**Kick-off: automated slide stainer**

Small and medium pathology laboratories still stain microscope slides by hand, moving racks from bath to bath against a clock. They want a benchtop machine that does this to a set program. We plan to build 300 a year.

**What it must do**
- Hold at least 18 baths and take racks of at least 25 standard slides (76 x 26 x 1 mm, ISO 8037).
- Wet the lower 45 mm of every slide with no more than 350 ml of reagent in a bath. The top 20 mm, which carries the label, stays dry.
- Move a rack to the next bath with no more than 5 s out of the liquid.
- Supply up to three running-water baths with 2 L/min each.
- Keep running for 2 h through a power cut, and never drop a rack.

**Where it works**
- Indoors, 15 to 40 °C, with water, ethanol and xylene.
- There is no exhaust duct, so vapour must be dealt with in the machine.
- Bench space is 1400 mm wide and 500 mm deep, over handles and fittings. Shelves hang 700 mm above the bench, and the machine must open beneath them.
- Mass is 60 kg at most, for two people to lift.
- The supply hose has a G3/4 nut and brings up to 4 bar. The waste hose is 20 mm and runs by gravity.
- A blocked drain must not flood the bench.

**How people use it**
- Fresh racks go in at one end and finished ones come out at the other.
- Staff want to see the racks during a run.
- Nothing may move while a hand can reach in.

**Cost and making**
- Build cost should stay below EUR 3,000.
- We are a sheet-metal and machining shop. The budget covers two hard production moulds, and one fitter assembles each machine.

# The design

**How the slides stand sets the length**

A slide can lie on its long edge or stand on its short one. Lying, it needs a bath about 100 mm wide, and 18 of those make 1800 mm on a 1400 mm bench. It would also wet the label. Standing, it needs 26 mm, and a bath 48 mm wide fits at a 50 mm pitch. Twenty stations then take 1000 mm.

A rack holds 30 slides at 3.4 mm pitch and is 104.7 mm long. The bath is 132 mm long, and the slides stand 4.5 mm above its inner floor. With 240 ml of reagent, a rack raises the liquid to between 51 and 59 mm, depending on how many slides it carries. At rest that wets about 46 to 54 mm of each slide and ends 2 mm below the label.

**One row, two motions**

A carousel looks compact. But 18 baths at 50 mm need an inner circle of 143 mm radius, and with 132 mm of bath outside it the ring is 550 mm across. The bench gives 500 mm. Two short rows would fit, but the arm would need a third motion. One straight row needs only travel and lift.

The drive could run on a rail at deck level, where reagent drips. I hang it instead from a rail above a 92 mm deep rear housing. A column comes down behind the baths and an arm reaches forward over them. The price is an open slot about 50 mm wide under the top cap, where the column passes.

**Picking up a rack without a gripper**

A powered gripper would add a motor and wires over the baths. Two fixed hooks do the work with the motions already there. The arm comes down 17 mm beside the rack, shifts the hooks under the hanger's ears and rises. At the next bath the ears settle into notches, and the hooks drop 6 mm further and withdraw.

The lift is 104 mm. A carried hanger's underside is then at 161 mm, and the hangers standing in other baths reach 155 mm, so 6 mm remains.

**Five seconds in air, and no dropped rack**

A single-start screw of 2 mm lead at 600 rpm lifts 20 mm/s, so 104 mm takes 5.2 s. The top of the wetted area is in air from the start of the lift, so that fails before the rack has moved sideways. The four-start Tr8 x 8 screw gives 80 mm/s, or 1.3 s. One station of travel takes 1 s, so the rack is in air for about 3.6 s.

A screw this steep can run back when power fails. Arm, block and full rack weigh about 6 N. The motor's detent of 0.01 N m holds 0.01 x 2π / 0.008 = 7.9 N even without friction.

The motor stalls at about 40 N. If the front hook jams, that force acts 194 mm from the lift block on a stainless arm 6 x 17 mm: 40 x 194 / 289 mm³ = 27 MPa. The hook, 9 x 1.5 mm, sees 40 x 6.3 / 3.4 mm³ = 74 MPa. Both are far below the yield of about 200 MPa.

Travel is 972 mm, the 950 mm between end stations plus room to step aside. A toothed belt covers it at 40 mm a turn. A screw of that length would be dearer and liable to whip. Both guides are bought miniature ball rails.

**Water in, water out**

Supply water passes a normally closed valve and a manifold with three outlets, two of them plugged until more rinse baths are fitted. Valve and fittings are rated at 10 bar and the tube at 13 bar.

Rinse baths overflow into a welded stainless basin. Its drain has a 17 mm bore whose top lies 5.5 mm below the basin floor, so it empties by gravity. A level switch 18 mm above the floor shuts the valve. From there to the deck 46 mm remains, about 2.4 litres even with every station occupied. The feed tube's grommet, whose hole starts 10.5 mm above the switch, has to stay tight for that.

**Vapour, view and shelves**

Two 80 mm fans draw air from the hood through a carbon cassette and blow it out behind. Cassette, fan and two foam seals, each squeezed from 10 to 7.25 mm, fill the housing's depth.

A single lid hinged at the back edge would stand about 765 mm high, which is above the shelves. I fix the roof and hinge the doors near its front edge. They peak at about 602 mm near the end of their swing and come to rest just past upright, against the roof's front edge. There are three, so loading or unloading opens only a short end door. Rubber washers at the pivots brake them. A magnet in each door and a reed sensor in the sill tell the controller to hold the arm.

The panes total about 5.7 litres of material. In glass they would add some 7 kg and use up the 60 kg. Acrylic also cuts, bends and cements in our own shop.

**Where the money and the two moulds go**

Stainless 316 is kept for the basin, the inlet and drain, and the hangers and hooks that meet reagent. The casing is 1.5 mm mild steel, powder coated, over a 3 mm floor pan. Sheet parts are laser cut and folded, so they need single-radius bends, open corners and late drilling of holes near a bend.

Baths and racks are needed in numbers and meet solvent, so they get the two moulds, in acetal. They need even walls, draft and no undercuts. The rinse bath is the same moulding with holes drilled in it.

That leaves no mould for the 1200 mm front fascia, which is thermoformed ABS. The plates and blocks of column and carriage are milled from aluminium bar.

Rails, motors, belt, valve, fans, filter, battery and push-in fittings are bought. A 12 V adapter stays outside, which keeps mains away from the water.

**Order of assembly**

1. Press the nuts into the sheet parts, weld the basin and seal it into the deck.
2. Fit the water parts and leak-test them while they are open to reach.
3. Fit controller and battery, then the housing with its fans.
4. Build the travel axis and column on the bench, mount them and tension the belt.
5. Add sill, keys, fascia, floor pan, cap and rear panel.
6. Insert filter and baths, then fit the hood with its doors.

**Check against the brief**

The changes that the verdicts ask for aren't in the model below yet, and hold up its release.

- Baths and slides: met, 20 stations against 18 and 30 slides against 25.
- Reagent: met when fresh, 240 ml of 350 wets at least 46 mm of every slide against 45. A millimetre is only 5 ml, so topping up has to be worked out.
- Dry label: not shown in the reagent baths. At rest about 22 mm is dry against 20, but liquid climbs between the slides and surges as they sink. Blank slides in part-filled racks would allow a lower fill. To be tested in the rinse baths. Their overflow holes start 46.5 mm up the slide; 10 mm higher, they would leave less than 20 mm dry. A full rack pushes out some 70 ml in 0.7 s on top of the 2 L/min, which makes 70 / 0.7 + 33 = 133 ml/s. Three holes would pass only about 40 ml/s before the water reaches the label, so there are eight on each long side, and the sixteen pass about 16 x 40 / 3 = 213 ml/s. A full rack sinking in at 2 L/min, with baths on both sides narrowing the outflow, has to show that the label stays dry.
- Time in air: met by calculation, about 3.6 s against 5. The lift's ramps, at 0.3 m/s², add 2 x 0.08 / 0.3 = 0.5 s.
- Three running baths at 2 L/min: to be tested. The valve's flow regulator must match the number fitted.
- Power cut: missed as the battery ages. New, it lasts 86.6 Wh / 40 W = 2.2 h, at 80% capacity 1.7 h. It needs a bigger pack, or a draw shown to stay under 34 W. Holding a wet rack on the detent is to be tested.
- Reagents and temperature: to be tested. Solvent vapour may craze stressed acrylic, which is cleaned only with soapy water. Liquid xylene attacks it and the ABS fascia, so both need a drip guard or another material.
- Vapour: missed as drawn. The slot under the cap lets some into the drive space, where there are electrics. The fans' fresh air must enter through that space and leave by the slot, so that no flammable vapour gathers there. Its inlets have to be worked out, and so has a cut-off for the electrics when a fan stops, which must first let the arm set down its rack. Concentrations there and behind the filter must be measured before any solvent run. The lift motor, its sensor, the level switch and the fans stand in vapour and need types rated for it. Solvent baths are covered or removed when the machine is off.
- Bench: met with the doors at rest, about 1234 x 441 mm of 1400 x 500 over fittings and handles. A door in mid-swing reaches about 565 mm from the machine's back, past the bench's front edge. The buyer must be asked whether it may.
- Shelves: met, about 602 mm of 700 at the highest point of the swing.
- Mass: met by estimate, 53 kg as drawn and 55 with all 20 baths, of 60. To be weighed.
- Supply at 4 bar: met by ratings for valve, push-in fittings and tube. Inlet and drain fit the G3/4 and 20 mm hoses. Inlet and manifold are to be tested, in the leak test that every machine gets.
- Gravity drain: to be tested with three baths running. The outlet lies below the floor, but the water must not back up to the level switch at 18 mm. The floor is level, so the last film is wiped out.
- Blocked drain: to be tested. A valve jammed open by grit is guarded against only by its strainer, so a second valve in series has to be added.
- Loading at one end, unloading at the other, racks in view: met, by end doors and clear panes.
- No motion within reach: missed as drawn. The sensors let go only when a door is an estimated 20 to 30 mm open, and a flat hand fits through 30 mm. Switches that open before a fingertip fits in, even when the wide middle door is pulled open at one corner, must replace them, and be tested with the roof sagging, which must not halt a run.
- Cost: not costed. Quotes and hours have to be added up. Mild steel outside the wet area, one bath mould for two baths and passive hooks serve it.
- Two moulds: met, for bath and rack.
- One fitter: not shown. The floor pan goes on from below and needs a lifting stand.

One more fit needs measuring. The doors clear the fascia assembly by 2.7 mm as drawn, and roof sag and pivot play use part of that.

design.py (build123d, millimetres) builds the pieces and their assembly, and ends with product, the parts list, where each made piece names the folder of its shop programs. Its other words: bodies: what moves as one, the first standing still; joins: how the copies of a body hold; joints: a tree, each at 0 in the pose drawn; stops: copies that meet at the end of a range; couples: gears, screws, belts and cables; followers: pushed along until they touch; springs: their two ends; order: each copy with the way it comes from, and how far; show: about six seconds of the product at work; yearly: how many are made in a year; spec: the ratings, loads, sizes and flows of such a product; harnesses: wires and cables with their ends, holds and runs, cut to length. Part 1 of 4:

FILE: design.py
"""Benchtop linear slide stainer: x from the back to the front, y along the row of baths, z up."""
from math import acos, atan2, cos, degrees, hypot, pi, radians, sin, sqrt, tan

from build123d import *


# Casing
T, THIN, THICK = 1.5, 1, 3  # sheet gauges; each is bent at an inside radius of one thickness
CORNER = 2 * T + 0.5  # a bend ends this far from a box's corner
SEAM = T + 0.2
LENGTH, DEPTH, BASE_Z, DECK = 1200, 400, 15, 118
MID = LENGTH / 2
WALL_X, HOUSING_TOP, CAP_X, CAP_TOP = 92, 327, 146, 363
RETURN, UNDER_RETURN = 16, 20
PAN_Z = BASE_Z - THICK
CLEAR, SINK = {3: 3.4, 4: 4.5}, {3: 6.8, 4: 9}
CLINCH = {3: (4.2, 6.3, 1.5), 4: (5.4, 7.9, 2), 6: (8.7, 11, 4)}  # hole, body, height
FOOT_H, FOOT_NUT, M3_WASHER = 8, 3, 0.5
STRIP_W, STRIP_H, STRIP_GROOVE, STRIP_SCREW_Y, STRIP_PITCH = 18, 7, 4, 14, 220
STRIP_L = DEPTH - WALL_X - 1
FASCIA = [(0, 15), (17, 17, 6), (22, 48, 30), (22, 98, 20), (15, 117, 20), (0, 133)]  # out from the base, height, radius
FASCIA_WALL, FASCIA_DRAFT, FASCIA_GAP = 2.5, 3, 0.3
SILL_W, SILL_H, SILL_SCREW_Z, BATTEN_SCREW_Z = 8, 20, 125, 27

# Fume filter
AIR_Z, FAN_PITCH, FAN_HOLES, FAN_T = 187, 146, 71.5, 25
VENT, VENT_PITCH, VENTS = 10, 12.7, 8
GRILLE_L, GRILLE_H, GRIP_H, GRIP_OUT = 300, 116, 86, 8
FILTER_L, FILTER_H, FILTER_T, FOAM_T, COLLAR_D, FAN_BORE = 260, 100, 48, 10, 92, 76
SEAL, SEAL_WINDOW, SEAL_R = (FILTER_L - 3, FILTER_H - 3), (FILTER_L - 17, FILTER_H - 17), 2
FOAM_GAP = (WALL_X - 3 * T - FILTER_T - FAN_T) / 2  # filter seal and fan collars are squeezed by 28%; drawn at their free thickness
BOX_X = T + FOAM_GAP + FAN_T
MAGNET_D, MAGNET_T, GUIDE_PIN_D = 6, 3, 5

# Hood
PANE, SKIN, PANE_Y = 8, 5, 1.5
INSIDE_Y = PANE_Y + PANE
CAP_Y = INSIDE_Y + 2  # room for coat, sheet tolerance and the acrylic's shrinking in the cold
GROOVE_Y = (PANE_Y - 0.2, INSIDE_Y + 0.7)
ROOF_Z, ROOF_X, RIB_X, RIB_Z = 365, 305, 278.5, 344
TOP = ROOF_Z + PANE
STIFFENER_W, STIFFENER_H, STIFFENER_HOLE = 6, 20, 5
STIFFENER_Z = ROOF_Z - STIFFENER_H / 2
HOOD_SCREW, HOOD_SINK = (45, 345), 9.8
SLEEVE_D, SLEEVE_L, SLEEVE_HOLE = 6, 8, 6.2  # the hood's screws clamp sleeves, on which it can grow 0.7 each way with heat
PIVOT_X, PIVOT_Z, PIVOT_D, PIVOT_HOLE, PIVOT_HEAD, PIVOT_HEAD_H, PIVOT_TAP = 324, 361, 5.8, 6, 10, 3, 10
DOOR_R = TOP - PIVOT_Z
SLOPE, FRONT_SLOPE, KNEE_Z, KNEE_R, DOOR_Z = 59, 85, 283, 20, 135  # the doors clear the fascia when the roof has settled
DOOR_SPLIT, DOOR_GAP, DOOR_LIP, NOTCH = 240, 1, 14, 22
BAYS = [(INSIDE_Y, DOOR_SPLIT), (DOOR_SPLIT, LENGTH - DOOR_SPLIT), (LENGTH - DOOR_SPLIT, LENGTH - INSIDE_Y)]
WASHER_D, MIDDLE_WASHER_D, WASHER_T, WASHER_GAP = 20, 24, 3, 2.7  # rubber of 50 Shore A, squeezed by a tenth; the pivot's screw adds more
END_STACK, MIDDLE_STACK = 3 * PANE + WASHER_GAP, 4 * PANE + 2 * WASHER_GAP
END_PIVOT_L, MIDDLE_PIVOT_L = 24.5, 35  # short of the stack, so that the screw sets the squeeze whatever the sheets measure
HANDLE_ROOT, HANDLE_TIP, HANDLE_NOSE, HANDLE_PIN, HANDLE_OUT, HANDLE_Z, HANDLE_PITCH = 14, 8, 3, 6, 42, 148, (84, 560, 84)

# Basin and water
BASIN_X0, BASIN_X1, BASIN_Y0, BASIN_Y1, FLOOR, RIM, END_RIM = 163, 341, 30, 1032, 54, 14, 11.5
STATIONS, PITCH, FIRST = 20, 50, 56
STATION_Y = [FIRST + PITCH * k for k in range(STATIONS)]
ROW_X, BAY_L, RAIL_TOP, SLOT_W, SLOT_DEEP = 255, 133, 115, 8, 28
REAR_SLOT_W, FLARE, FLARE_H = 12, 3.5, 7
STUD_X, STUD_COLLAR = (BASIN_X0 - 9, BASIN_X1 + 9), 5.5
WATER_X, INLET_Z, DRAIN_Z, FLANGE_D, FLANGE_T = 26, 87, 40, 36, 4
G34, G34_PITCH, G18, G18_PITCH, G18_CORE, G18_DEEP = 26.44, 1.814, 9.73, 0.907, 8.8, 7.5  # ISO 228 pipe threads
INLET_OUT, INLET_BORE, SPIGOT_D, SPIGOT_OUT, DRAIN_BORE = 20, 6, 20, 29, 17
SHANK_D, SHANK_PITCH, SHANK_L, SHANK_FLAT, REGISTER, RELIEF_D, RELIEF_W = 25, 1.5, 12, 11, 1.3, 22.8, 2.5
HOSE_D, HOSE_BORE, TAIL_L, TUBE_HOLE = 26, 18, 34, 9
SUMP_X, SUMP_Y, SUMP_D, SUMP_BORE, SUMP_H, SUMP_DEEP, STUB_L = 189, FIRST + 1.5 * PITCH, 36, 30, 28, 25, 38  # behind the baths, between two stations
STUB_X = SUMP_X - 12 - STUB_L
MANIFOLD_W, MANIFOLD_L, MANIFOLD_H, MANIFOLD_Y, MANIFOLD_Z, GALLERY = 22, 160, 30, 172, 75, 84
GUTTER_X = BASIN_X0 + MANIFOLD_W / 2
OUTLETS, MANIFOLD_SCREWS, MANIFOLD_SCREW_Z = (66, 116), (12, 148), 24
PORT_X = GUTTER_X + 3
TUBE_D, TUBE_BORE, TUBE_R, FEED_Y, VALVE_Y = 6, 4, 22, 126, 70
GROMMET_Y = FEED_Y + TUBE_R - sqrt(TUBE_R ** 2 - (BASIN_X0 - T / 2 - PORT_X + TUBE_R) ** 2)  # the feed tube passes the wall in its bend
PORT_Z, PORT_D, PORT_NUT, ELBOW_D, ELBOW_OUT, ELBOW_LEG, ELBOW_STOP, RISER = 66, 8, 2.5, 11, 13, 19, 5, 43
LEVEL_Y, LEVEL_Z, LEVEL_D = 981, FLOOR + 18, 10

# Baths and racks
BATH_L, BATH_W, BATH_H, BATH_WALL, BATH_DRAFT, SEAT_DEEP = 132, 48, 82, 2, 1, 4
RIB_T, RIB_OUT, RIB_H, TAB_L, TAB_W, TAB_T, TAB_Y, GUSSET = 1.6, 2.8, 32, 28, 10, 2.4, -18, (16, 9)  # the tabs lie between the hooks' paths
OVERFLOW_D, OVERFLOW_X, OVERFLOW_Z, WEEP_D, WEEP_Z = 10, range(-49, 50, 14), 58, 2, 4.5
SLIDE = (1, 26, 76)  # ISO 8037 microscope slide
SLOTS, SLOT_PITCH, SLOT_SPAN, TOOTH, TOOTH_LAND = 30, 3.4, 27.2, 1.3, 0.3  # slide slot: 2.1 wide at the mouth
RACK_H, RACK_WALL, RACK_DRAFT, BARB_W, BARB_OUT = 30, 2, 0.55, 4, 1
RACK_L = SLOTS * SLOT_PITCH - TOOTH + 2 * RACK_WALL
EAR_W, EAR_ROOT, EAR_REACH, HANGER_Z = 8, 63.3, 83, FLOOR + 3
LEG_X = RACK_L / 2 + 0.2 + T
HANGER_LEG = [(EAR_W / 2, 0), (EAR_W / 2, 10), (8, 22), (8, 46), (20, 69, 2), (20, 73, 2), (EAR_W / 2, 76, 2), (EAR_W / 2, 98, 2)]  # half width, height, radius
LIP = Vector(6.3, 0).rotate(Axis.Z, 45)  # the tips of ears and hooks lead each other in
EAR_Z = FLOOR + BATH_H - SEAT_DEEP

# Column and arm, about the lift screw's axis
PARKED = STATION_Y[17]
COLUMN_X, COLUMN_Y, COLUMN_W, PLATE = 122, PARKED + 26, 35, 8
COVER_BACK, COVER_FRONT, COVER_TOP = -19, 20, 335
ARM_T, ARM_Z, ARM_H, ARM_TIP = 6, 145, 17, 340
HOOK_REACH, HOOK_W, HOOK_SEAT = 76, 9, 11
HOOK_SCREW_Z = (ARM_Z + 5, ARM_Z + 12)
LIFT, LEAD, STARTS = (-6, 104), 8, 4
LIFT_GUIDE = dict(rail=(12, 8), pitch=25, car=(45.4, 27), gap=3, high=13, holes=20, deep=3.5)  # miniature profile rail 12
BLOCK_W, BLOCK_T, BLOCK_H, BLOCK_Z, FLAG_T = 30, 26, 40, 160, 4
PLATE_Y, NEAR_Y, SENSOR_Y, FLAG_Y, SENSOR_GAP = BLOCK_T / 2 + LIFT_GUIDE["high"], -39, -27, -32, 1
ARM_Y = -BLOCK_T / 2 - ARM_T
BUMPER_H, NUT_BORE, NUT_HOLES, NEMA14, NEMA17, PILOT = 3, 10.5, 16, 26, 31, 22.2
NEMA_DEEP = {NEMA14: 4, NEMA17: 4.5}
FOOT_TOP = BLOCK_Z + LIFT[0] - LIFT_GUIDE["car"][0] / 2 - BUMPER_H
MOUNT_Z = BLOCK_Z + LIFT[1] + LIFT_GUIDE["car"][0] / 2 + BUMPER_H
LIFT_RAIL_L, LIFT_RAIL_Z = 155, BLOCK_Z + sum(LIFT) / 2
SHELF_SCREWS, SHELF_TAP, HANG_SCREWS, COVER_SCREW_Z = (-7, 7), 9, (-10, 10), (160, 310)
HANG_GROOVE, HANG_PLAY, HANG_SLOT, GROOVE_R = 1.5, 0.1, 2, 3
GROOVE_X = COLUMN_X - COLUMN_W / 2 - HANG_SLOT - GROOVE_R

# Travel axis
TRAVEL = (FIRST - PARKED - 2, STATION_Y[-1] - PARKED + 20)
TRAVEL_GUIDE = dict(rail=(15, 10), pitch=40, car=(58.8, 32), gap=4, high=16, holes=25, deep=4)  # miniature profile rail 15
BED_X, BED_W, BED_T, BED_L = 31, 60, 6, 1164
BED_TOP = HOUSING_TOP + BED_T
GUIDE_X, GUIDE_Y, GUIDE_L = 76, COLUMN_Y + sum(TRAVEL) / 2, 1030
CARRIAGE_Z, CARRIAGE_X0, CARRIAGE_X1, CARRIAGE_W = BED_TOP + TRAVEL_GUIDE["high"], 8, 140, 75
BELT_X, BELT_Z, BELT_W, BELT_T, IDLER_Y, MOTOR_Y, TENSION = 51, BED_TOP + 5.5, 6, 1.4, 35, 1150, 6
PULLEY_FEED = 40  # 20 teeth of 2 mm
PULLEY_R = PULLEY_FEED / 2 / pi
CLAMP_W, CLAMP_L, CLAMP_H, CLAMP_REBATE, REBATE_H, JAW_SCREWS, CLAMP_SCREWS = 10, 36, 14, 1, 6.8, (-6, 6), (-13, 13)
CLAMP_X = BELT_X - PULLEY_R - CLAMP_REBATE / 2
BUFFER_D, HOME_Y = 15, 1085
CHAIN_X, CHAIN_W, CHAIN_H, CHAIN_R, CHAIN_Y, CHAIN_RUN, CHAIN_WALL, CHAIN_PAD, CHAIN_TIE = 17, 24, 15, 28, 569, 448, 2.5, 6, 21
CHAIN_END_Y = -18  # on the carriage; the loop rolls half its way, and stops 9 short of the motor
CHAIN_BACK, TRAY_Z = CHAIN_Y + CHAIN_RUN - COLUMN_Y - CHAIN_END_Y, CARRIAGE_Z - CHAIN_PAD - 2 * CHAIN_R - CHAIN_H

# Electrics
PCB, STANDOFF = 1.6, 8
BOARD, BOARD_HOLES, BOARD_AT = (190, 64), (90, 54), (40, 1020)
KEY_BOARD, KEY_BOARD_HOLES, PANEL_Y, PANEL_Z = (164, 56), (77, 46), 1090, 73
KEYS = [(u, v) for v in (10, -10) for u in (18, 36, 54)]
RED_LAMPS, GREEN_LAMPS = [(-74, 6), (72, 6)], [(-74, -6), (72, -6)]
DISPLAY_U, WINDOW, KEY_HOLE, LAMP_HOLE, KEY_TRAVEL = -36, (50, 38, 3.5), 13, 6.5, 0.3
OVERLAY, OVERLAY_T, PANEL_X = (172, 48, 4), 0.2, DEPTH + FASCIA_GAP + FASCIA[2][0]
KEY_H = PANEL_X - (DEPTH - T + STANDOFF + PCB)
REED_D, REED_L, REED_DEEP, REED_Y = 4, 25.5, 17, [a + 20 for a, b in BAYS]
DOOR_MAGNET_D, DOOR_MAGNET_T, DOOR_MAGNET_Z = 8, 5, 143
BATTERY, BATTERY_AT, BATTERY_PAD, STRAP_H, STRAP_PITCH = (56, 68, 56), (45, 835), (30, 60, 3), 58, 96
LOOM_X, DECK_TIES, TRAY_TIE_X, TRAY_TIES, CARRIAGE_TIES = 14, range(900, 170, -120), 45, range(1095, 560, -130), (50, 104)
SOUND_Z, SOCKET_Z, SWITCH_Z, GROMMET_HOLE = 138, 160, 200, 16
PLUGS = {ref: (at, nets.split()) for ref, at, nets in (  # place on the controller, nets from pin 1 on
    ("J1", (82, -2, 90), "+12V_IN GND VOR +12V"),
    ("J2", (-84, -8, 90), "+12V_F VBAT GND"),
    ("J3", (32, 24, 0), "T2B T2A T1A T1B +12V_S GND THOME"),
    ("J4", (-30, 24, 0), "L2B L2A L1A L1B +12V_S GND LHOME -"),
    ("J5", (-68, 24, 0), "+12V FANS +12V FANS +12V VALVE"),
    ("J6", (68, 24, 0), "+5V GND SCK MOSI CS DC KEYS LAMP1 LAMP2"),
    ("J8", (68, -25, 0), "+5V GND DRY +5V DOOR1 +5V DOOR2 +5V DOOR3 -"))}

# Inside the bought rocker switch, from the panel's face
ROCKER_Z, ROCKER_SWING, ROCKER_FORCE, STEM_D, STEM_L = 1, 20, 5, 4.8, 7.2
BLADE_Z, BLADE_TILT, BLADE_T, SWITCH_FLOOR, TERMINAL_W, CONTACT_X, CONTACT_R, CRADLE_EAR = -8.8, 20, 0.5, -11.3, 4.8, 4.5, 1, 0.8
PLUNGER_D, PLUNGER_BORE, PLUNGER_L = 3.4, 2.9, 5.5
CLICK_WIRE, CLICK_D, CLICK_FREE, CLICK_RATE = 0.4, 2.8, 10.6, 1.9  # the spring reaches from the rocker's axis to the centre of the plunger's nose
CLICK_L = ((ROCKER_Z - BLADE_Z) * cos(radians(BLADE_TILT)) - BLADE_T - PLUNGER_D / 2) / cos(radians(ROCKER_SWING / 2 + BLADE_TILT))

X, Y, Z = Vector(1, 0, 0), Vector(0, 1, 0), Vector(0, 0, 1)
UP, DOWN = (Align.CENTER, Align.CENTER, Align.MIN), (Align.CENTER, Align.CENTER, Align.MAX)
CUT = Mode.SUBTRACT


def row(count, pitch, middle=0):
    return [middle + pitch * (k - (count - 1) / 2) for k in range(count)]


def ends(y):
    return y, LENGTH - y


def both_sides(half):
    """Corners (u, ...) with their mirror images at -u."""
    return [(-u, *rest) for u, *rest in half[::-1]] + half


def facing(way, points):
    """Places whose z axis points along way."""
    return [Plane(origin=p, x_dir=Y if way.X else X, z_dir=way).location for p in points]


def sunk(places, depth):
    return [p * Pos(0, 0, -depth) for p in places]


def behind(places, grip):
    """Places of the nuts for these screws."""
    return [p * Rot(180, 0, 0) for p in sunk(places, grip)]


def on_slope(along, out):
    """A point of the door's section, from the pivot: down the slope, and out from it."""
    a = radians(SLOPE)
    return out * sin(a) + along * cos(a), out * cos(a) - along * sin(a)


def on_front(z):
    """The point of the door's outer face at height z, from the pivot."""
    return KNEE[0] + (KNEE_Z - z) / tan(radians(FRONT_SLOPE)), z - PIVOT_Z


BROW = (DOOR_R * tan(radians(SLOPE / 2)), DOOR_R)
KNEE = (BROW[0] + (TOP - KNEE_Z) / tan(radians(SLOPE)), KNEE_Z - PIVOT_Z)
SILL_X = PIVOT_X + on_front(DECK + SILL_H)[0] - SKIN / sin(radians(FRONT_SLOPE))  # the doors shut on this face
SILL_L = LENGTH - 2 * STRIP_W - 1
DOOR_SWING = degrees(atan2(DOOR_R, ROOF_X - PIVOT_X) + acos(DOOR_R / hypot(DOOR_R, ROOF_X - PIVOT_X))) - 90 + SLOPE  # past centre, on the roof's edge

# Where each copy stands
FAR_END = Pos(0, LENGTH) * Rot(0, 0, 180)
COLUMN, CARRIAGE = Pos(COLUMN_X, COLUMN_Y), Pos(0, COLUMN_Y, CARRIAGE_Z)
MANIFOLD, CLAMP = Pos(GUTTER_X, MANIFOLD_Y, MANIFOLD_Z), Pos(CLAMP_X, COLUMN_Y, CARRIAGE_Z)
CONTROLLER = Pos(*BOARD_AT, DECK - T + STANDOFF) * Rot(0, 0, 90)
PANEL = facing(X, [(DEPTH - T + STANDOFF, PANEL_Y, PANEL_Z)])[0]
GRILLE = facing(X, [(WALL_X - T, MID, AIR_Z)])[0]
UPRIGHT = Plane(origin=(0, PLATE_Y, 0), x_dir=Z, z_dir=-Y).location
AT = {}
AT["Side screw"] = facing(-X, [(0, y, z) for z in (39, 145, 295) for y in ends(7)])
AT["Top screw"] = facing(-X, [(0, y, 351) for y in row(5, 287, MID)])
AT["Bottom screw"] = facing(-X, [(0, y, 23) for y in row(5, 277, MID)])
AT["Pan screw"] = facing(-Z, [(x, y, PAN_Z) for x in row(3, 152, 197) for y in ends(11)] + [(DEPTH - 11, y, PAN_Z) for y in row(3, 300, MID)])
AT["Foot"] = [Pos(x, y) for x in (30, DEPTH - 40) for y in ends(90)]
AT["Housing screw"] = [Pos(WALL_X - 11, y, DECK + T) for y in (*ends(160), *ends(420))]
AT["End strip"] = [Pos(DEPTH - STRIP_L / 2, 0, DECK) * p for p in (Pos(), FAR_END)]
AT["Strip screw"] = [p * Pos(x, STRIP_SCREW_Y, STRIP_H) for p in AT["End strip"] for x in row(2, STRIP_PITCH)]
AT["Sill screw"] = facing(-Z, [(SILL_X - SILL_W / 2, y, DECK - T) for y in row(4, 340, MID)])
AT["Fascia screw"] = facing(-X, [(SILL_X - SILL_W, y, SILL_SCREW_Z) for y in row(5, 278, MID)])
AT["Batten screw"] = facing(-X, [(DEPTH - T, y, BATTEN_SCREW_Z) for y in row(4, 360, MID)])
AT["Fan"] = facing(X, [(BOX_X - FAN_T, y, AIR_Z) for y in row(2, FAN_PITCH, MID)])
AT["Fan screw"] = [p * Pos(u, v) * Rot(180, 0, 0) for p in AT["Fan"] for u in row(2, FAN_HOLES) for v in row(2, FAN_HOLES)]
AT["Fan collar"] = sunk(AT["Fan"], FOAM_GAP)
AT["Magnet"] = facing(-X, [(WALL_X - T, y, z) for y in row(2, GRILLE_L - 16, MID) for z in row(2, 70, AIR_Z)])
AT["Guide pin"] = facing(X, [(WALL_X - 2 * T, y, AIR_Z - 20) for y in row(2, GRILLE_L - 20, MID)])
AT["Hood sleeve"] = [Pos(HOOD_SCREW[0], 0, HOOD_SCREW[1]) * p * Pos(0, CAP_Y) * Rot(90, 0, 0) for p in (Pos(), FAR_END)]
AT["Hood screw"] = sunk(AT["Hood sleeve"], PANE_Y - CAP_Y)
AT["Stiffener screw"] = facing(-X, [(RIB_X - STIFFENER_W, y, STIFFENER_Z) for y in row(5, 284, MID)])
AT["Hinge bracket"] = [Pos(PIVOT_X, y, PIVOT_Z) for a, b in BAYS for y in (a, b - PANE)]
AT["Door cheek"] = [Pos(PIVOT_X, y, PIVOT_Z) for a, b in BAYS for y in (a + PANE + WASHER_GAP, b - 2 * PANE - WASHER_GAP)]
WASHERS = facing(Y, [(PIVOT_X, y, PIVOT_Z) for a, b in BAYS for y in (a + PANE, b - PANE - WASHER_T)])
AT["Friction washer"], AT["Middle friction washer"] = WASHERS[:2] + WASHERS[4:], WASHERS[2:4]
AT["Door magnet"] = sunk([Pos(PIVOT_X + on_front(DOOR_MAGNET_Z)[0], y, DOOR_MAGNET_Z) * Rot(0, FRONT_SLOPE, 0) for y in REED_Y], SKIN)
AT["Door sensor"] = facing(-Z, [(SILL_X - SILL_W / 2, y, DECK) for y in REED_Y])
AT["End door"] = [Pos(PIVOT_X, sum(bay) / 2, PIVOT_Z) for bay in BAYS[::2]]
AT["Handle"] = [Pos(PIVOT_X + on_front(HANDLE_Z)[0], y, HANDLE_Z) * Rot(0, FRONT_SLOPE, 0) for bay, pitch in zip(BAYS, HANDLE_PITCH) for y in row(2, pitch, sum(bay) / 2)]
AT["End pivot"] = facing(-Y, [(PIVOT_X, PANE_Y, PIVOT_Z)]) + facing(Y, [(PIVOT_X, LENGTH - PANE_Y, PIVOT_Z)])
AT["Middle pivot"] = facing(-Y, [(PIVOT_X, DOOR_SPLIT - MIDDLE_STACK / 2, PIVOT_Z)]) + facing(Y, [(PIVOT_X, LENGTH - DOOR_SPLIT + MIDDLE_STACK / 2, PIVOT_Z)])
AT["Pivot washer"] = behind(AT["End pivot"], END_STACK) + behind(AT["Middle pivot"], MIDDLE_STACK)
AT["Pivot screw"] = sunk(AT["Pivot washer"], -0.8)
AT["Basin end"] = [Pos((BASIN_X0 + BASIN_X1) / 2, y) * Rot(0, 0, a) for y, a in ((BASIN_Y0, 0), (BASIN_Y1, 180))]
AT["Basin stud"] = facing(-Z, [(x, y, DECK) for x in STUD_X for y in row(3, 250, 500)])
AT["Basin nut"] = sunk(AT["Basin stud"], -T)
AT["Inlet"], AT["Drain outlet"] = facing(-Y, [(WATER_X, 0, INLET_Z)]), facing(-Y, [(WATER_X, 0, DRAIN_Z)])
AT["Bulkhead nut"] = behind(AT["Inlet"] + AT["Drain outlet"], T)
AT["Push-in fitting"] = facing(Y, [(WATER_X, SHANK_L, INLET_Z)]) + facing(-Y, [(PORT_X, MANIFOLD_Y, INLET_Z)]) + facing(Y, [(PORT_X, MANIFOLD_Y + MANIFOLD_L, INLET_Z)])
AT["Valve screw"] = [Pos(WATER_X, y, DECK) for y in row(2, 20, VALVE_Y)]
AT["Screw seal"] = facing(-X, [(BASIN_X0 - T, MANIFOLD_Y + y, MANIFOLD_Z + MANIFOLD_SCREW_Z) for y in MANIFOLD_SCREWS])
AT["Manifold screw"] = sunk(AT["Screw seal"], -1)
AT["Outlet plug"] = [Pos(PORT_X, MANIFOLD_Y + y, MANIFOLD_Z + MANIFOLD_H) for y in OUTLETS]
AT["Drain clip"] = facing(Y, [(WATER_X, TAIL_L - 10, DRAIN_Z)]) + facing(X, [(STUB_X + 10, SUMP_Y, DRAIN_Z)])
RINSE_BATH = Pos(ROW_X, STATION_Y[18], FLOOR)
BATH_PORT = Pos((FLOOR + BATH_H - PORT_Z) * tan(radians(BATH_DRAFT)) - BATH_L / 2, 0, PORT_Z - FLOOR) * Rot(0, -90 - BATH_DRAFT, 0)
AT["Bath port"] = [RINSE_BATH * BATH_PORT]
AT["Port nut"], AT["Riser tube"], AT["Union elbow"] = behind(AT["Bath port"], BATH_WALL), sunk(AT["Bath port"], -ELBOW_OUT), [RINSE_BATH * BATH_PORT * Pos(RISER, 0, ELBOW_OUT)]
UNION = AT["Union elbow"][0].position
RINSE_TUBE = [(PORT_X, MANIFOLD_Y + MANIFOLD_L + y, z) for y, z in ((4, INLET_Z), (50, INLET_Z), (150, PORT_Z), (460, PORT_Z))] + [UNION - 50 * Y, UNION - ELBOW_STOP * Y]
AT["Level switch"] = facing(-X, [(BASIN_X0 - T, LEVEL_Y, LEVEL_Z)])
AT["Level nut"] = behind(AT["Level switch"], T)
AT["Tube grommet"] = facing(X, [(BASIN_X0, GROMMET_Y, INLET_Z)])
AT["Wire grommet"] = [Pos(50, 125, DECK), Pos(40, 1150, DECK)]
AT["Reagent bath"] = [Pos(ROW_X, y, FLOOR) for y in (PARKED, STATION_Y[19])]
AT["Hanger"] = [Pos(ROW_X, y, HANGER_Z) for y in (PARKED, STATION_Y[19])]
AT["Ear"] = [p * Rot(0, 0, a) for p in AT["Hanger"] for a in (180, 0)]
AT["Rack"] = sunk(AT["Hanger"], -T)
AT["Slide"] = [p * Pos(x, 0, RACK_WALL) for p in AT["Rack"] for x in row(SLOTS, SLOT_PITCH)[2::5]]
AT["Bed screw"] = [Pos(62, y, BED_TOP) for y in row(5, 235, 550)]
AT["Travel rail screw"] = [Pos(GUIDE_X, y, BED_TOP + 5.5) for y in row(26, TRAVEL_GUIDE["pitch"], GUIDE_Y)]
AT["Buffer"] = [Pos(GUIDE_X, COLUMN_Y + end + side * (TRAVEL_GUIDE["car"][0] + BUFFER_D) / 2, BED_TOP) for end, side in zip(TRAVEL, (-1, 1))]
AT["Travel motor washer"] = [Pos(x, y, BED_TOP) for x in row(2, NEMA17, BELT_X) for y in row(2, NEMA17, MOTOR_Y)]
AT["Idler screw"] = [Pos(BELT_X, IDLER_Y, BED_TOP + 11)]
AT["Carriage washer"] = [CARRIAGE * Pos(x, y, BED_T) for x in row(2, TRAVEL_GUIDE["holes"], GUIDE_X) for y in row(2, TRAVEL_GUIDE["holes"])]
AT["Chain end screw"] = [CARRIAGE * Pos(x, CHAIN_END_Y - 10, BED_T) for x in row(2, 10, CHAIN_X)]
AT["Tie hole"] = [CARRIAGE * Pos(x, 5 - CARRIAGE_W / 2, BED_T) for x in CARRIAGE_TIES]
AT["Clamp screw"] = [CLAMP * Pos(CLAMP_W / 2, y, BED_T) for y in CLAMP_SCREWS]
AT["Jaw screw"] = [CLAMP * p for p in facing(-X, [(-THICK, y, -4.5) for y in JAW_SCREWS])]
AT["Column screw"] = [COLUMN * Pos(x, PLATE_Y + PLATE / 2, CARRIAGE_Z + BED_T) for x in HANG_SCREWS]
AT["Chain screw"] = [Pos(x, CHAIN_Y - 10, TRAY_Z + CHAIN_WALL) for x in row(2, 14, CHAIN_X)]
AT["Lift rail screw"] = [COLUMN * UPRIGHT * Pos(z, 0, 3.5) for z in row(6, LIFT_GUIDE["pitch"], LIFT_RAIL_Z)]
AT["Shelf screw"] = [COLUMN * p for p in facing(Y, [(x, PLATE_Y + PLATE, z) for z in (FOOT_TOP - PLATE / 2, MOUNT_Z + PLATE / 2) for x in SHELF_SCREWS])]
AT["Bumper"] = [COLUMN * Pos(0, PLATE_Y - 8, FOOT_TOP) * Rot(180, 0, 0), COLUMN * Pos(0, PLATE_Y - 8, MOUNT_Z)]
AT["Lift motor washer"] = [COLUMN * p for p in facing(-Z, [(x, y, MOUNT_Z) for x in row(2, NEMA14) for y in row(2, NEMA14)])]
AT.update({f"{name} screw": sunk(AT[f"{name} washer"], -M3_WASHER) for name in ("Travel motor", "Carriage", "Lift motor")})
AT["Nut screw"] = [COLUMN * Pos(0, y, BLOCK_Z + BLOCK_H / 2 + 3.5) for y in row(2, NUT_HOLES)]
AT["Arm screw"] = [COLUMN * p for p in facing(-Y, [(x, ARM_Y, z) for x in row(2, LIFT_GUIDE["holes"]) for z in row(2, LIFT_GUIDE["holes"], BLOCK_Z)])]
AT["Hook"] = [Pos(x, COLUMN_Y + ARM_Y, EAR_Z) for x in row(2, 2 * HOOK_REACH, ROW_X)]
AT["Hook screw"] = facing(-Y, [(p.position.X, p.position.Y - T, z) for p in AT["Hook"] for z in HOOK_SCREW_Z])
AT["Cover screw"] = [COLUMN * p for p in facing(Y, [(11, PLATE_Y + PLATE + THIN, z) for z in COVER_SCREW_Z]) + facing(-Y, [(0, NEAR_Y - THIN, FOOT_TOP - PLATE / 2)])]
AT["Home sensor"] = [Pos(BELT_X, HOME_Y, CARRIAGE_Z - SENSOR_GAP), COLUMN * Pos(0, SENSOR_Y, BLOCK_Z + BLOCK_H / 2 + LIFT[1] + SENSOR_GAP) * Rot(180, 0, 0)]
AT["Sensor nut"] = [Pos(BELT_X, HOME_Y, HOUSING_TOP) * Rot(180, 0, 0), COLUMN * Pos(0, SENSOR_Y, MOUNT_Z + PLATE)]
AT["Controller screw"] = [CONTROLLER * Pos(u, v, PCB) for u in row(3, BOARD_HOLES[0]) for v in row(2, BOARD_HOLES[1])]
AT["Key board screw"] = [PANEL * Pos(u, v, PCB) for u in row(3, KEY_BOARD_HOLES[0]) for v in row(2, KEY_BOARD_HOLES[1])]
AT["Deck standoff"], AT["Front standoff"] = sunk(AT["Controller screw"], PCB + STANDOFF), sunk(AT["Key board screw"], PCB + STANDOFF)
AT["Key switch"], AT["Red lamp"], AT["Green lamp"] = ([PANEL * Pos(u, v, PCB) for u, v in spots] for spots in (KEYS, RED_LAMPS, GREEN_LAMPS))
AT["Key"], AT["Fan rotor"] = AT["Key switch"], AT["Fan"]
AT["Strap screw"] = [Pos(BATTERY_AT[0], y, DECK + T) for y in row(2, STRAP_PITCH, BATTERY_AT[1])]
AT["Power socket"], AT["Power switch"] = facing(Y, [(WALL_X / 2, LENGTH, SOCKET_Z)]), facing(Y, [(WALL_X / 2, LENGTH, SWITCH_Z)])
STEM, BLADE = Pos(0, 0, ROCKER_Z) * Rot(0, 180 - ROCKER_SWING / 2, 0), Pos(0, 0, BLADE_Z) * Rot(0, BLADE_TILT, 0)  # in the switch, which is off
CLICK, CRADLE = AT["Power switch"][0] * STEM, AT["Power switch"][0] * BLADE
NOSE = CLICK * Pos(0, 0, CLICK_L)
AT["Base nut"], AT["Housing nut"] = behind(AT["Side screw"][:2], 2 * T), behind(AT["Side screw"][2:], 2 * T)
AT["Top nut"], AT["Bottom nut"], AT["Pan nut"] = behind(AT["Top screw"], 2 * T), behind(AT["Bottom screw"], T + THICK), behind(AT["Pan screw"], T + THICK)
AT["Deck nut"] = behind(AT["Housing screw"] + AT["Strap screw"], 2 * T)
AT["Strip nut"], AT["Fan nut"] = behind(AT["Strip screw"], STRIP_H + T), behind(AT["Fan screw"], FAN_T + T)
AT["Hood nut"], AT["Bed nut"] = behind(AT["Hood sleeve"], T), behind(AT["Bed screw"], BED_T + T)
AT["Chain nut"] = behind(AT["Chain screw"], CHAIN_WALL + T)
AT["Foot nut"], AT["Foot lock nut"] = sunk(AT["Foot"], -BASE_Z), sunk(AT["Foot"], FOOT_NUT - PAN_Z)


# Features that many pieces share
def outline(corners):
    """A face from corners (u, v) or (u, v, radius)."""
    with BuildSketch() as face:
        Polygon(*[c[:2] for c in corners], align=None)
        for u, v, *radius in corners:
            if radius:
                fillet(face.vertices().sort_by_distance((u, v, 0))[0], radius[0])
    return face.sketch


def prism(axis, start, end, corners):
    """An outline drawn along an axis; its corners give the other two coordinates."""
    plane, way = {"x": (Plane.YZ.offset(start), X), "y": (Plane.XZ.offset(-start), Y), "z": (Plane.XY.offset(start), Z)}[axis]
    with BuildPart() as part:
        with BuildSketch(plane):
            add(outline(corners))
        extrude(amount=end - start, dir=way)
    return part.part


def folded(axis, start, end, line, t=T):
    """Bent sheet: line is one of its faces, and the material lies to the left of it."""
    points = [Vector(*p[:2]) for p in line]
    normals = [Z.cross(b - a).normalized() for a, b in zip(points, points[1:])]
    face, back = [], []
    for given, p, m, n in zip(line, points, normals[:1] + normals, normals + normals[-1:]):
        q, r, turn = p + (m + n) * (t / (1 + m.dot(n))), (*given, t)[2], m.cross(n).Z
        face.append((p.X, p.Y, r + t * (turn > 0)) if m != n else (p.X, p.Y))
        back.append((q.X, q.Y, r + t * (turn < 0)) if m != n else (q.X, q.Y))
    return prism(axis, start, end, face + back[::-1])


def block(xs, ys, zs, mode=Mode.ADD):
    with Locations(tuple(sum(span) / 2 for span in (xs, ys, zs))):
        Box(*(abs(b - a) for a, b in (xs, ys, zs)), mode=mode)


def rod(d, z0, z1, place=Pos(), mode=Mode.ADD):
    with Locations(place * Pos(0, 0, (z0 + z1) / 2)):
        Cylinder(d / 2, abs(z1 - z0), mode=mode)


def holes(places, d, depth=12, origin=Pos()):
    """Holes that go down from places; origin is where the piece stands among them."""
    with Locations(*[origin.inverse() * p for p in places]):
        Cylinder(d / 2, depth, align=DOWN, mode=CUT)


def tapped(places, d, depth, origin=Pos()):
    """Blind tapped holes, with the core hole 3 deeper."""
    holes(places, d, depth, origin)
    holes(places, {3: 2.5, 4: 3.3}[d], depth + 3, origin)


def bridges(points):
    """Pairs of slots for cable ties."""
    with Locations(*points), GridLocations(7, 0, 2, 1):
        Box(2, 5, T, align=DOWN, mode=CUT)


def turned(profile):
    """A body of revolution about z from corners (diameter, z)."""
    with BuildPart() as part:
        with BuildSketch(Plane.XZ):
            Polygon((0, profile[0][1]), *[(d / 2, z) for d, z in profile], (0, profile[-1][1]), align=None)
        revolve(axis=Axis.Z)
    return part.part


def hexagon(flats, z0, z1):
    with BuildPart() as part:
        with BuildSketch(Plane.XY.offset(z0)):
            RegularPolygon(flats / 2, 6, major_radius=False)
        extrude(amount=z1 - z0)
    return part.part


# Casing
def make_base():
    with BuildPart() as part:
        add(folded("x", T + CORNER, DEPTH - CORNER, [(LENGTH - UNDER_RETURN, BASE_Z), (LENGTH, BASE_Z), (LENGTH, DECK), (0, DECK), (0, BASE_Z), (UNDER_RETURN, BASE_Z)]))
        add(folded("y", *ends(CORNER), [(DEPTH, BASE_Z + CORNER), (DEPTH, DECK), (WALL_X, DECK)]))
        add(folded("y", *ends(140), [(DEPTH - UNDER_RETURN, BASE_Z), (DEPTH, BASE_Z), (DEPTH, FLOOR)]))
        add(folded("y", *ends(UNDER_RETURN + 1), [(WALL_X, DECK), (T, DECK), (T, DECK - 12)]))
        skirt = (BASE_Z + CORNER, DECK - CORNER)
        add(folded("z", *skirt, [(T, RETURN), (T, 0), (DEPTH, 0)]))
        add(folded("z", *skirt, [(DEPTH, LENGTH), (T, LENGTH), (T, LENGTH - RETURN)]))
        block((BASIN_X0 - CORNER, BASIN_X1 + CORNER), (BASIN_Y0 - CORNER, BASIN_Y1 + CORNER), (DECK - T, DECK), CUT)
        holes(AT["Basin nut"], STUD_COLLAR + 0.4, T)  # the studs' collars locate the basin
        block((DEPTH - T, DEPTH), row(2, 44, PANEL_Y + DISPLAY_U), row(2, 24, PANEL_Z), CUT)  # for the key board's plug
        holes(AT["Base nut"] + AT["Pan nut"] + AT["Deck nut"], CLINCH[4][0], T)
        holes(AT["Strip nut"] + sunk(AT["Deck standoff"] + AT["Front standoff"], -T), CLINCH[3][0], T)
        holes(AT["Sill screw"] + AT["Batten screw"] + AT["Valve screw"], CLEAR[4], T)
        holes(sunk(AT["Sill screw"][1:3], BASE_Z + T - DECK), 6, T)  # for the driver
        holes(sunk(AT["Door sensor"], -T), REED_D + 1, T)
        holes(AT["Drain outlet"], SHANK_D + 0.4, T)
        with BuildSketch(Plane(AT["Inlet"][0])):  # the flat keeps the inlet from turning
            Circle(SHANK_D / 2 + 0.2)
            split(bisect_by=Plane.XZ.offset(-SHANK_FLAT - 0.2))
        extrude(amount=-T, mode=CUT)
        holes(AT["Wire grommet"], GROMMET_HOLE, T)
        bridges([(LOOM_X, y, DECK) for y in DECK_TIES])
    return part.part


def make_floor_pan():
    with BuildPart() as part:
        block((CORNER + 2 * THICK, DEPTH - CORNER), ends(CORNER), (PAN_Z, BASE_Z))
        add(folded("y", *ends(UNDER_RETURN + 1), [(T, BASE_Z + RETURN), (T, PAN_Z), (WALL_X, PAN_Z)], THICK))
        holes(AT["Pan screw"], CLEAR[4], THICK)
        holes(AT["Bottom nut"], CLINCH[4][0], THICK)
        holes(AT["Foot nut"], CLINCH[6][0], THICK)
    return part.part


def make_housing():
    with BuildPart() as part:
        add(folded("z", DECK + CORNER, HOUSING_TOP - CORNER, [(T, RETURN), (T, 0), (WALL_X, 0), (WALL_X, MID)]))
        add(folded("x", T + CORNER, WALL_X - CORNER, [(RETURN, HOUSING_TOP), (0, HOUSING_TOP), (0, DECK), (RETURN, DECK)]))
        add(folded("y", RETURN + 1, MID, [(WALL_X - 18, DECK), (WALL_X, DECK), (WALL_X, HOUSING_TOP), (BELT_X, HOUSING_TOP)]))
        mirror(about=Plane.XZ.offset(-MID))
        block((BELT_X, GUIDE_X), (HOME_Y - 16, LENGTH - RETURN - 1), (HOUSING_TOP - T, HOUSING_TOP), CUT)  # for motor and sensor
        block((WALL_X - T, WALL_X), row(2, GRILLE_L + 1, MID), row(2, GRILLE_H + 1, AIR_Z), CUT)
        block(row(2, 19.2, WALL_X / 2), (LENGTH - T, LENGTH), row(2, 13, SWITCH_Z), CUT)  # rocker switch 21 x 15
        holes(AT["Power socket"], 12.2, T)
        with BuildSketch(Plane.XZ.offset(-LENGTH)), Locations((WALL_X / 2, SOUND_Z)), GridLocations(0, 6, 1, 3):  # for the buzzer and cooling air
            SlotOverall(50, 3)
        extrude(amount=T, mode=CUT)
        holes(AT["Housing screw"], CLEAR[4], T)
        holes(AT["Housing nut"] + AT["Bed nut"], CLINCH[4][0], T)
    return part.part


def make_top_cap():
    with BuildPart() as part:
        near, far = ends(CAP_Y)
        add(folded("y", near + CORNER, far - CORNER, [(CAP_X, HOUSING_TOP), (CAP_X, CAP_TOP), (T, CAP_TOP), (T, CAP_TOP - 20)]))
        add(folded("x", T + CORNER, CAP_X - CORNER, [(far, HOUSING_TOP), (far, CAP_TOP), (near, CAP_TOP), (near, HOUSING_TOP)]))
        block((CAP_X - T, CAP_X), (near + SEAM, far - SEAM), (HOUSING_TOP, CAP_TOP - CORNER))
        for y in (near, far - T):
            block((T, CAP_X), (y, y + T), (HOUSING_TOP, CAP_TOP - CORNER))
        holes(AT["Top nut"] + AT["Hood nut"], CLINCH[4][0], T)
    return part.part


def make_rear_panel():
    half = [(0, BASE_Z, 3), (0, HOUSING_TOP - 1, 2), (CAP_Y, HOUSING_TOP - 1), (CAP_Y, CAP_TOP - 2, 3)]
    with BuildPart() as part:
        with BuildSketch(Plane.YZ):
            add(outline(half + [(LENGTH - y, *rest) for y, *rest in half[::-1]]))
            with Locations(*[(y, AIR_Z - 2) for y in row(2, FAN_PITCH, MID)]), GridLocations(VENT_PITCH, VENT_PITCH, VENTS, VENTS):
                Rectangle(VENT, VENT, mode=CUT)
        extrude(amount=T)
        holes(AT["Side screw"] + AT["Top screw"] + AT["Bottom screw"], CLEAR[4])
    return part.part


def make_filter_box():
    (y0, y1), (z0, z1), lip = row(2, FILTER_L + 2 * T, MID), row(2, FILTER_H + 2 * T, AIR_Z), WALL_X - 2 * T
    with BuildPart() as part:
        add(folded("y", y0 + CORNER, y1 - CORNER, [(lip, z1 + 18), (lip, z1), (BOX_X, z1), (BOX_X, z0), (lip, z0), (lip, z0 - 13)]))
        add(folded("z", z0 + CORNER, z1 - CORNER, [(lip, y1 + 32), (lip, y1), (BOX_X, y1), (BOX_X, y0), (lip, y0), (lip, y0 - 32)]))
        for z in (z0, z1 - T):
            block((BOX_X + CORNER, lip - 2), (y0, y1), (z, z + T))
        holes(AT["Fan"], FAN_BORE, 2 * FAN_T, Pos(-2 * FAN_T, 0))
        holes(AT["Fan nut"], CLINCH[4][0], T)
        holes(sunk(AT["Magnet"], -T), MAGNET_D + 0.1, T)
        holes(sunk(AT["Guide pin"], -T), GUIDE_PIN_D, T)
    return part.part


def make_filter_seal():
    with BuildPart() as part:
        with BuildSketch():
            RectangleRounded(*SEAL, SEAL_R)
            RectangleRounded(*SEAL_WINDOW, SEAL_R, mode=CUT)
        extrude(amount=FOAM_T)
    return part.part


def make_fan_collar():  # leads a fan's air out through the rear panel
    return make_ring(COLLAR_D, FAN_BORE, 0, FOAM_T)


def make_grille():
    left, right = row(2, GRILLE_L)
    with BuildPart() as part:
        add(folded("y", *row(2, GRIP_H), [(left, T + GRIP_OUT), (left, 0), (right, 0), (right, T + GRIP_OUT)]))
        block((left + CORNER, right - CORNER), row(2, GRILLE_H), (0, T))
        with BuildSketch():
            with GridLocations(84, 12, 3, 8):
                SlotOverall(76, 6)
        extrude(amount=T, mode=CUT)
        holes(sunk(AT["Guide pin"], -2 * T), GUIDE_PIN_D + 0.6, T, GRILLE)
    return part.part


def make_chain_tray():
    with BuildPart() as part:
        add(folded("y", CHAIN_Y - 17, MOTOR_Y - 40, [(WALL_X - T, TRAY_Z - 15), (WALL_X - T, TRAY_Z), (4, TRAY_Z)]))
        holes(AT["Chain nut"], CLINCH[3][0], T)
        bridges([(TRAY_TIE_X, y, TRAY_Z) for y in TRAY_TIES])
    return part.part


def make_battery_strap():
    side, foot = BATTERY[1] / 2 + 1, STRAP_PITCH / 2 + 7
    with BuildPart() as part:
        add(folded("x", -15, 15, [(-foot, 0), (-side, 0), (-side, STRAP_H), (side, STRAP_H), (side, 0), (foot, 0)]))
        holes([Pos(0, y, T) for y in row(2, STRAP_PITCH)], CLEAR[4])
    return part.part


def make_end_strip():
    with BuildPart() as part:
        block(row(2, STRIP_L), (0, STRIP_W), (0, STRIP_H))
        block(row(2, STRIP_L), GROOVE_Y, (STRIP_H - STRIP_GROOVE, STRIP_H), CUT)  # takes the end panel
        holes([Pos(x, STRIP_SCREW_Y, STRIP_H) for x in row(2, STRIP_PITCH)], CLEAR[3])
    return part.part


def make_sill():
    with BuildPart() as part:
        block((SILL_X - SILL_W, SILL_X), row(2, SILL_L, MID), (DECK, DECK + SILL_H))
        tapped(sunk(AT["Sill screw"], T), 4, 10)
        holes(AT["Door sensor"], REED_D + 0.2, REED_DEEP)
        with Locations(*AT["Fascia screw"]):
            CounterSinkHole(CLEAR[4] / 2, SINK[4] / 2, SILL_W, 90)
    return part.part


def fascia_body(inset, skirt=0):
    """The fascia as a solid, less inset all round, and carried on behind its rim by skirt."""
    half = [(x, inset + x * tan(radians(FASCIA_DRAFT))) for x in (-skirt, 30)]
    (x0, z0), (x1, z1, _), (x2, z2, _), (x3, z3) = *FASCIA[:2], *FASCIA[-2:]
    with BuildPart() as part:
        with BuildSketch(Plane.XZ):
            add(outline([(2 * x0 - x1, 2 * z0 - z1), *FASCIA[1:-1], (2 * x3 - x2, 2 * z3 - z2)]))
            if inset:
                offset(amount=-inset)
        extrude(amount=-LENGTH)
        add(prism("z", 0, TOP, half + [(x, LENGTH - y) for x, y in half[::-1]]), mode=Mode.INTERSECT)
        fillet([e for e in part.edges() if e.length < MID and e.center().X > 1], 5 - inset)
    return part.part


def make_fascia():
    front = Plane.YZ.offset(30).location * Pos(PANEL_Y, PANEL_Z)
    with BuildPart() as part:
        add(fascia_body(0))
        add(fascia_body(FASCIA_WALL), mode=CUT)
        with BuildSketch(Plane(front * Pos(DISPLAY_U, 0))):  # display, keys and door lamps
            RectangleRounded(*WINDOW)
        extrude(amount=-20, mode=CUT)
        holes([front * Pos(*p) for p in KEYS], KEY_HOLE, 20)
        holes([front * Pos(*p) for p in RED_LAMPS + GREEN_LAMPS], LAMP_HOLE, 20)
    return part.part


def make_overlay():  # seals display, keys and lamps
    with BuildPart() as part:
        with BuildSketch():
            RectangleRounded(*OVERLAY)
        extrude(amount=OVERLAY_T)
    return part.part


def fascia_inside(edge, x):
    """Height of the inner face of the fascia's bottom (0) or top (-1) wall at x."""
    (_, z0), (x1, z1, _) = FASCIA[edge], FASCIA[-2 if edge else 1]
    return z0 + (z1 - z0) * (x - FASCIA_GAP) / x1 + (-1 if edge else 1) * FASCIA_WALL * hypot(x1, z1 - z0) / x1


UPPER_BATTEN = [(SILL_X - DEPTH, DECK + 0.5), (9, DECK + 0.5), (9, fascia_inside(-1, 9)), (-2, fascia_inside(-1, -2)), (SILL_X - DEPTH, fascia_inside(-1, -2))]
LOWER_BATTEN = [(0, fascia_inside(0, 0)), (10, fascia_inside(0, 10)), (10, BATTEN_SCREW_Z + 7), (0, BATTEN_SCREW_Z + 7)]


def make_upper_batten():
    with BuildPart() as part:
        add(prism("y", *row(2, SILL_L, MID), UPPER_BATTEN))
        holes(AT["Fascia screw"], 4, 30, Pos(DEPTH, 0))
    return part.part


def make_lower_batten():
    with BuildPart() as part:
        add(prism("y", *row(2, SILL_L, MID), LOWER_BATTEN))
        holes(AT["Batten screw"], 4, 30, Pos(DEPTH, 0))
    return part.part


# Hood
def make_roof():
    with BuildPart() as part:
        block((T, ROOF_X), ends(PANE_Y), (0, PANE))
    return part.part

def end_panel(outside):
    foot, notch, step = DECK + STRIP_H - STRIP_GROOVE, WALL_X + 1, ROOF_X + 2.5
    with BuildPart() as part:
        add(prism("y", *row(2, PANE), [(notch, foot), (DEPTH - 0.5, foot), (PIVOT_X + KNEE[0] + 1, KNEE_Z, KNEE_R + SKIN), (PIVOT_X + BROW[0] + 1, TOP, DOOR_R),
                                       (step, TOP), (step, ROOF_Z, 2.5), (T, ROOF_Z), (T, HOUSING_TOP), (notch, HOUSING_TOP, 3)]))
        holes(facing(-Y, [(PIVOT_X, -PANE / 2, PIVOT_Z)]), PIVOT_HOLE)
        with Locations(*facing(Y * outside, [(HOOD_SCREW[0], outside * PANE / 2, HOOD_SCREW[1])])):
            CounterSinkHole(SLEEVE_HOLE / 2, HOOD_SINK / 2, PANE, 90)
    return part.part


def make_left_panel():
    return end_panel(-1)


def make_right_panel():
    return end_panel(1)


def make_roof_rib():
    with BuildPart() as part:
        block((RIB_X, RIB_X + PANE), ends(INSIDE_Y), (RIB_Z, ROOF_Z))
        holes(AT["Stiffener screw"], 4, 20)
    return part.part


def make_stiffener():
    with BuildPart() as part:
        block((RIB_X - STIFFENER_W, RIB_X), ends(INSIDE_Y + 2.5), (ROOF_Z - STIFFENER_H, ROOF_Z))
        holes(AT["Stiffener screw"], STIFFENER_HOLE)
    return part.part


def make_hinge_bracket():
    back, low, under, nose = RIB_X + PANE - PIVOT_X, RIB_Z - PIVOT_Z, ROOF_Z - PIVOT_Z, MIDDLE_WASHER_D / 2
    with BuildPart() as part:
        add(prism("y", 0, PANE, [(back, low), (15, low, 2), (*on_slope(10, nose), 5), (nose * tan(radians(SLOPE / 2)), nose, nose), (-8, nose, 3), (-14, under), (back, under)]))
        holes(facing(-Y, [(0, 0, 0)]), PIVOT_HOLE)
    return part.part


def make_door_cheek():
    r = DOOR_R - SKIN
    tip = on_slope(NOTCH, r)
    with BuildPart() as part:
        add(prism("y", 0, PANE, [(-DOOR_LIP, r), (-DOOR_LIP, tip[1], 10), tip, (r * tan(radians(SLOPE / 2)), r, r)]))
        holes(facing(-Y, [(0, 0, 0)]), PIVOT_HOLE)
    return part.part


def door(bay):
    wide, front = bay[1] - bay[0], [on_front(DOOR_Z), (*KNEE, KNEE_R)]
    with BuildPart() as part:
        add(folded("y", *row(2, wide - 2 * DOOR_GAP), front + [on_slope(NOTCH, DOOR_R)], SKIN))
        add(folded("y", *row(2, wide - 2 * (PANE + WASHER_GAP)), [on_slope(2 * NOTCH, DOOR_R), (*BROW, DOOR_R - SKIN), (-DOOR_LIP, DOOR_R)], SKIN))
        for places, d in ((AT["Handle"], HANDLE_PIN), (sunk(AT["Door magnet"], -SKIN), DOOR_MAGNET_D + 0.2)):
            holes(places, d, origin=Pos(PIVOT_X, sum(bay) / 2, PIVOT_Z))
    return part.part


def make_end_door():
    return door(BAYS[0])


def make_middle_door():
    return door(BAYS[1])


HANDLE = [(HANDLE_TIP, HANDLE_OUT), (HANDLE_ROOT, 0), (HANDLE_PIN - 0.2, 0), (HANDLE_PIN - 0.2, -SKIN)]  # its pin is cemented into the door


def make_handle():
    with BuildPart() as part:
        add(turned(HANDLE))
        fillet(part.edges().group_by(Axis.Z)[-1], HANDLE_NOSE)
    return part.part


def pivot_profile(length):
    return [(PIVOT_HEAD - 1, PIVOT_HEAD_H), (PIVOT_HEAD, PIVOT_HEAD_H - 0.5), (PIVOT_HEAD, 0), (PIVOT_D, 0), (PIVOT_D, 0.3 - length), (PIVOT_D - 0.6, -length)]


def pivot(length):
    with BuildPart() as part:
        add(turned(pivot_profile(length)))
        tapped(facing(-Z, [(0, 0, -length)]), 4, PIVOT_TAP)
    return part.part


def make_end_pivot():
    return pivot(END_PIVOT_L)


def make_middle_pivot():
    return pivot(MIDDLE_PIVOT_L)


# Basin and water
def make_basin():
    with BuildPart() as part:
        x0, x1 = BASIN_X0 - T, BASIN_X1 + T
        add(folded("y", BASIN_Y0, BASIN_Y1, [(BASIN_X0 - RIM, DECK), (x0, DECK), (x0, FLOOR - T), (x1, FLOOR - T), (x1, DECK), (BASIN_X1 + RIM, DECK)]))
        for rim in ((BASIN_X0 - RIM, x0 - T), (x1 + T, BASIN_X1 + RIM)):  # the rims run on beside the ends, and close the corners
            block(rim, (BASIN_Y0 - END_RIM, BASIN_Y1 + END_RIM), (DECK, DECK + T))
        holes([Pos(SUMP_X, SUMP_Y, FLOOR)], SUMP_D + 0.1)
        holes(AT["Screw seal"], CLEAR[4])
        holes(AT["Tube grommet"], TUBE_HOLE)
        holes(AT["Level switch"], LEVEL_D + 0.2)
    return part.part


def make_basin_end():
    with BuildPart() as part:
        add(folded("x", *row(2, BASIN_X1 - BASIN_X0 + 4 * T - 0.5), [(0, FLOOR - T), (0, DECK + T), (-END_RIM, DECK + T)]))
    return part.part


def station_slots(face, wide, bottom):
    """A slot at each station, flared to lead a bath's ribs in."""
    throat = RAIL_TOP - CORNER - FLARE_H
    slot = prism("x", -5, 5, both_sides([(wide / 2, bottom), (wide / 2, throat), (wide / 2 + FLARE, throat + FLARE_H), (wide / 2 + FLARE, RAIL_TOP)]))
    with Locations(*[(face, y) for y in STATION_Y]):
        add(slot, mode=CUT)


def make_front_rail():
    face = ROW_X + BAY_L / 2
    with BuildPart() as part:
        add(folded("y", BASIN_Y0, BASIN_Y1, [(BASIN_X1, RAIL_TOP), (face, RAIL_TOP), (face, FLOOR + 12)]))
        station_slots(face, SLOT_W, RAIL_TOP - SLOT_DEEP)
    return part.part


def make_rear_comb():
    face = ROW_X - BAY_L / 2
    with BuildPart() as part:
        add(folded("y", BASIN_Y0 + 5, BASIN_Y1 - 5, [(face - 20, FLOOR), (face, FLOOR), (face, RAIL_TOP)]))
        station_slots(face, REAR_SLOT_W, PORT_Z - REAR_SLOT_W / 2)  # any station beyond the manifold takes a rinse bath's port
        block((BASIN_X0, face), row(2, SUMP_BORE, SUMP_Y), (FLOOR, PORT_Z), CUT)  # bridges the sump
    return part.part


SUMP_PORT = facing(-X, [(-SUMP_D / 2, 0, DRAIN_Z - FLOOR)])
END_PORTS, TOP_PORTS = ([MANIFOLD.inverse() * p for p in places] for places in (AT["Push-in fitting"][1:], AT["Outlet plug"]))
SUMP = [(SUMP_D, 0), (SUMP_D, 1 - SUMP_H), (SUMP_D - 2, -SUMP_H)]
FLANGE = [(FLANGE_D - 2, FLANGE_T), (FLANGE_D, FLANGE_T - 1), (FLANGE_D, 0), (SHANK_D, 0), (SHANK_D, -REGISTER), (RELIEF_D, -REGISTER),  # the register centres it in the wall
          (RELIEF_D, -REGISTER - RELIEF_W), (SHANK_D, -REGISTER - RELIEF_W), (SHANK_D, 1 - SHANK_L), (SHANK_D - 2, -SHANK_L)]
INLET = [(G34 - 3, INLET_OUT), (G34, INLET_OUT - 1.5), (G34, FLANGE_T), *FLANGE]  # G3/4 male, for a supply hose's nut and flat washer
DRAIN = [(SPIGOT_D - 1, SPIGOT_OUT), (SPIGOT_D, SPIGOT_OUT - 1), (SPIGOT_D, FLANGE_T), *FLANGE,  # for a 20 mm drain hose
         (SPIGOT_D, -SHANK_L), (SPIGOT_D, 2 - TAIL_L), (SPIGOT_D - 1, -TAIL_L)]
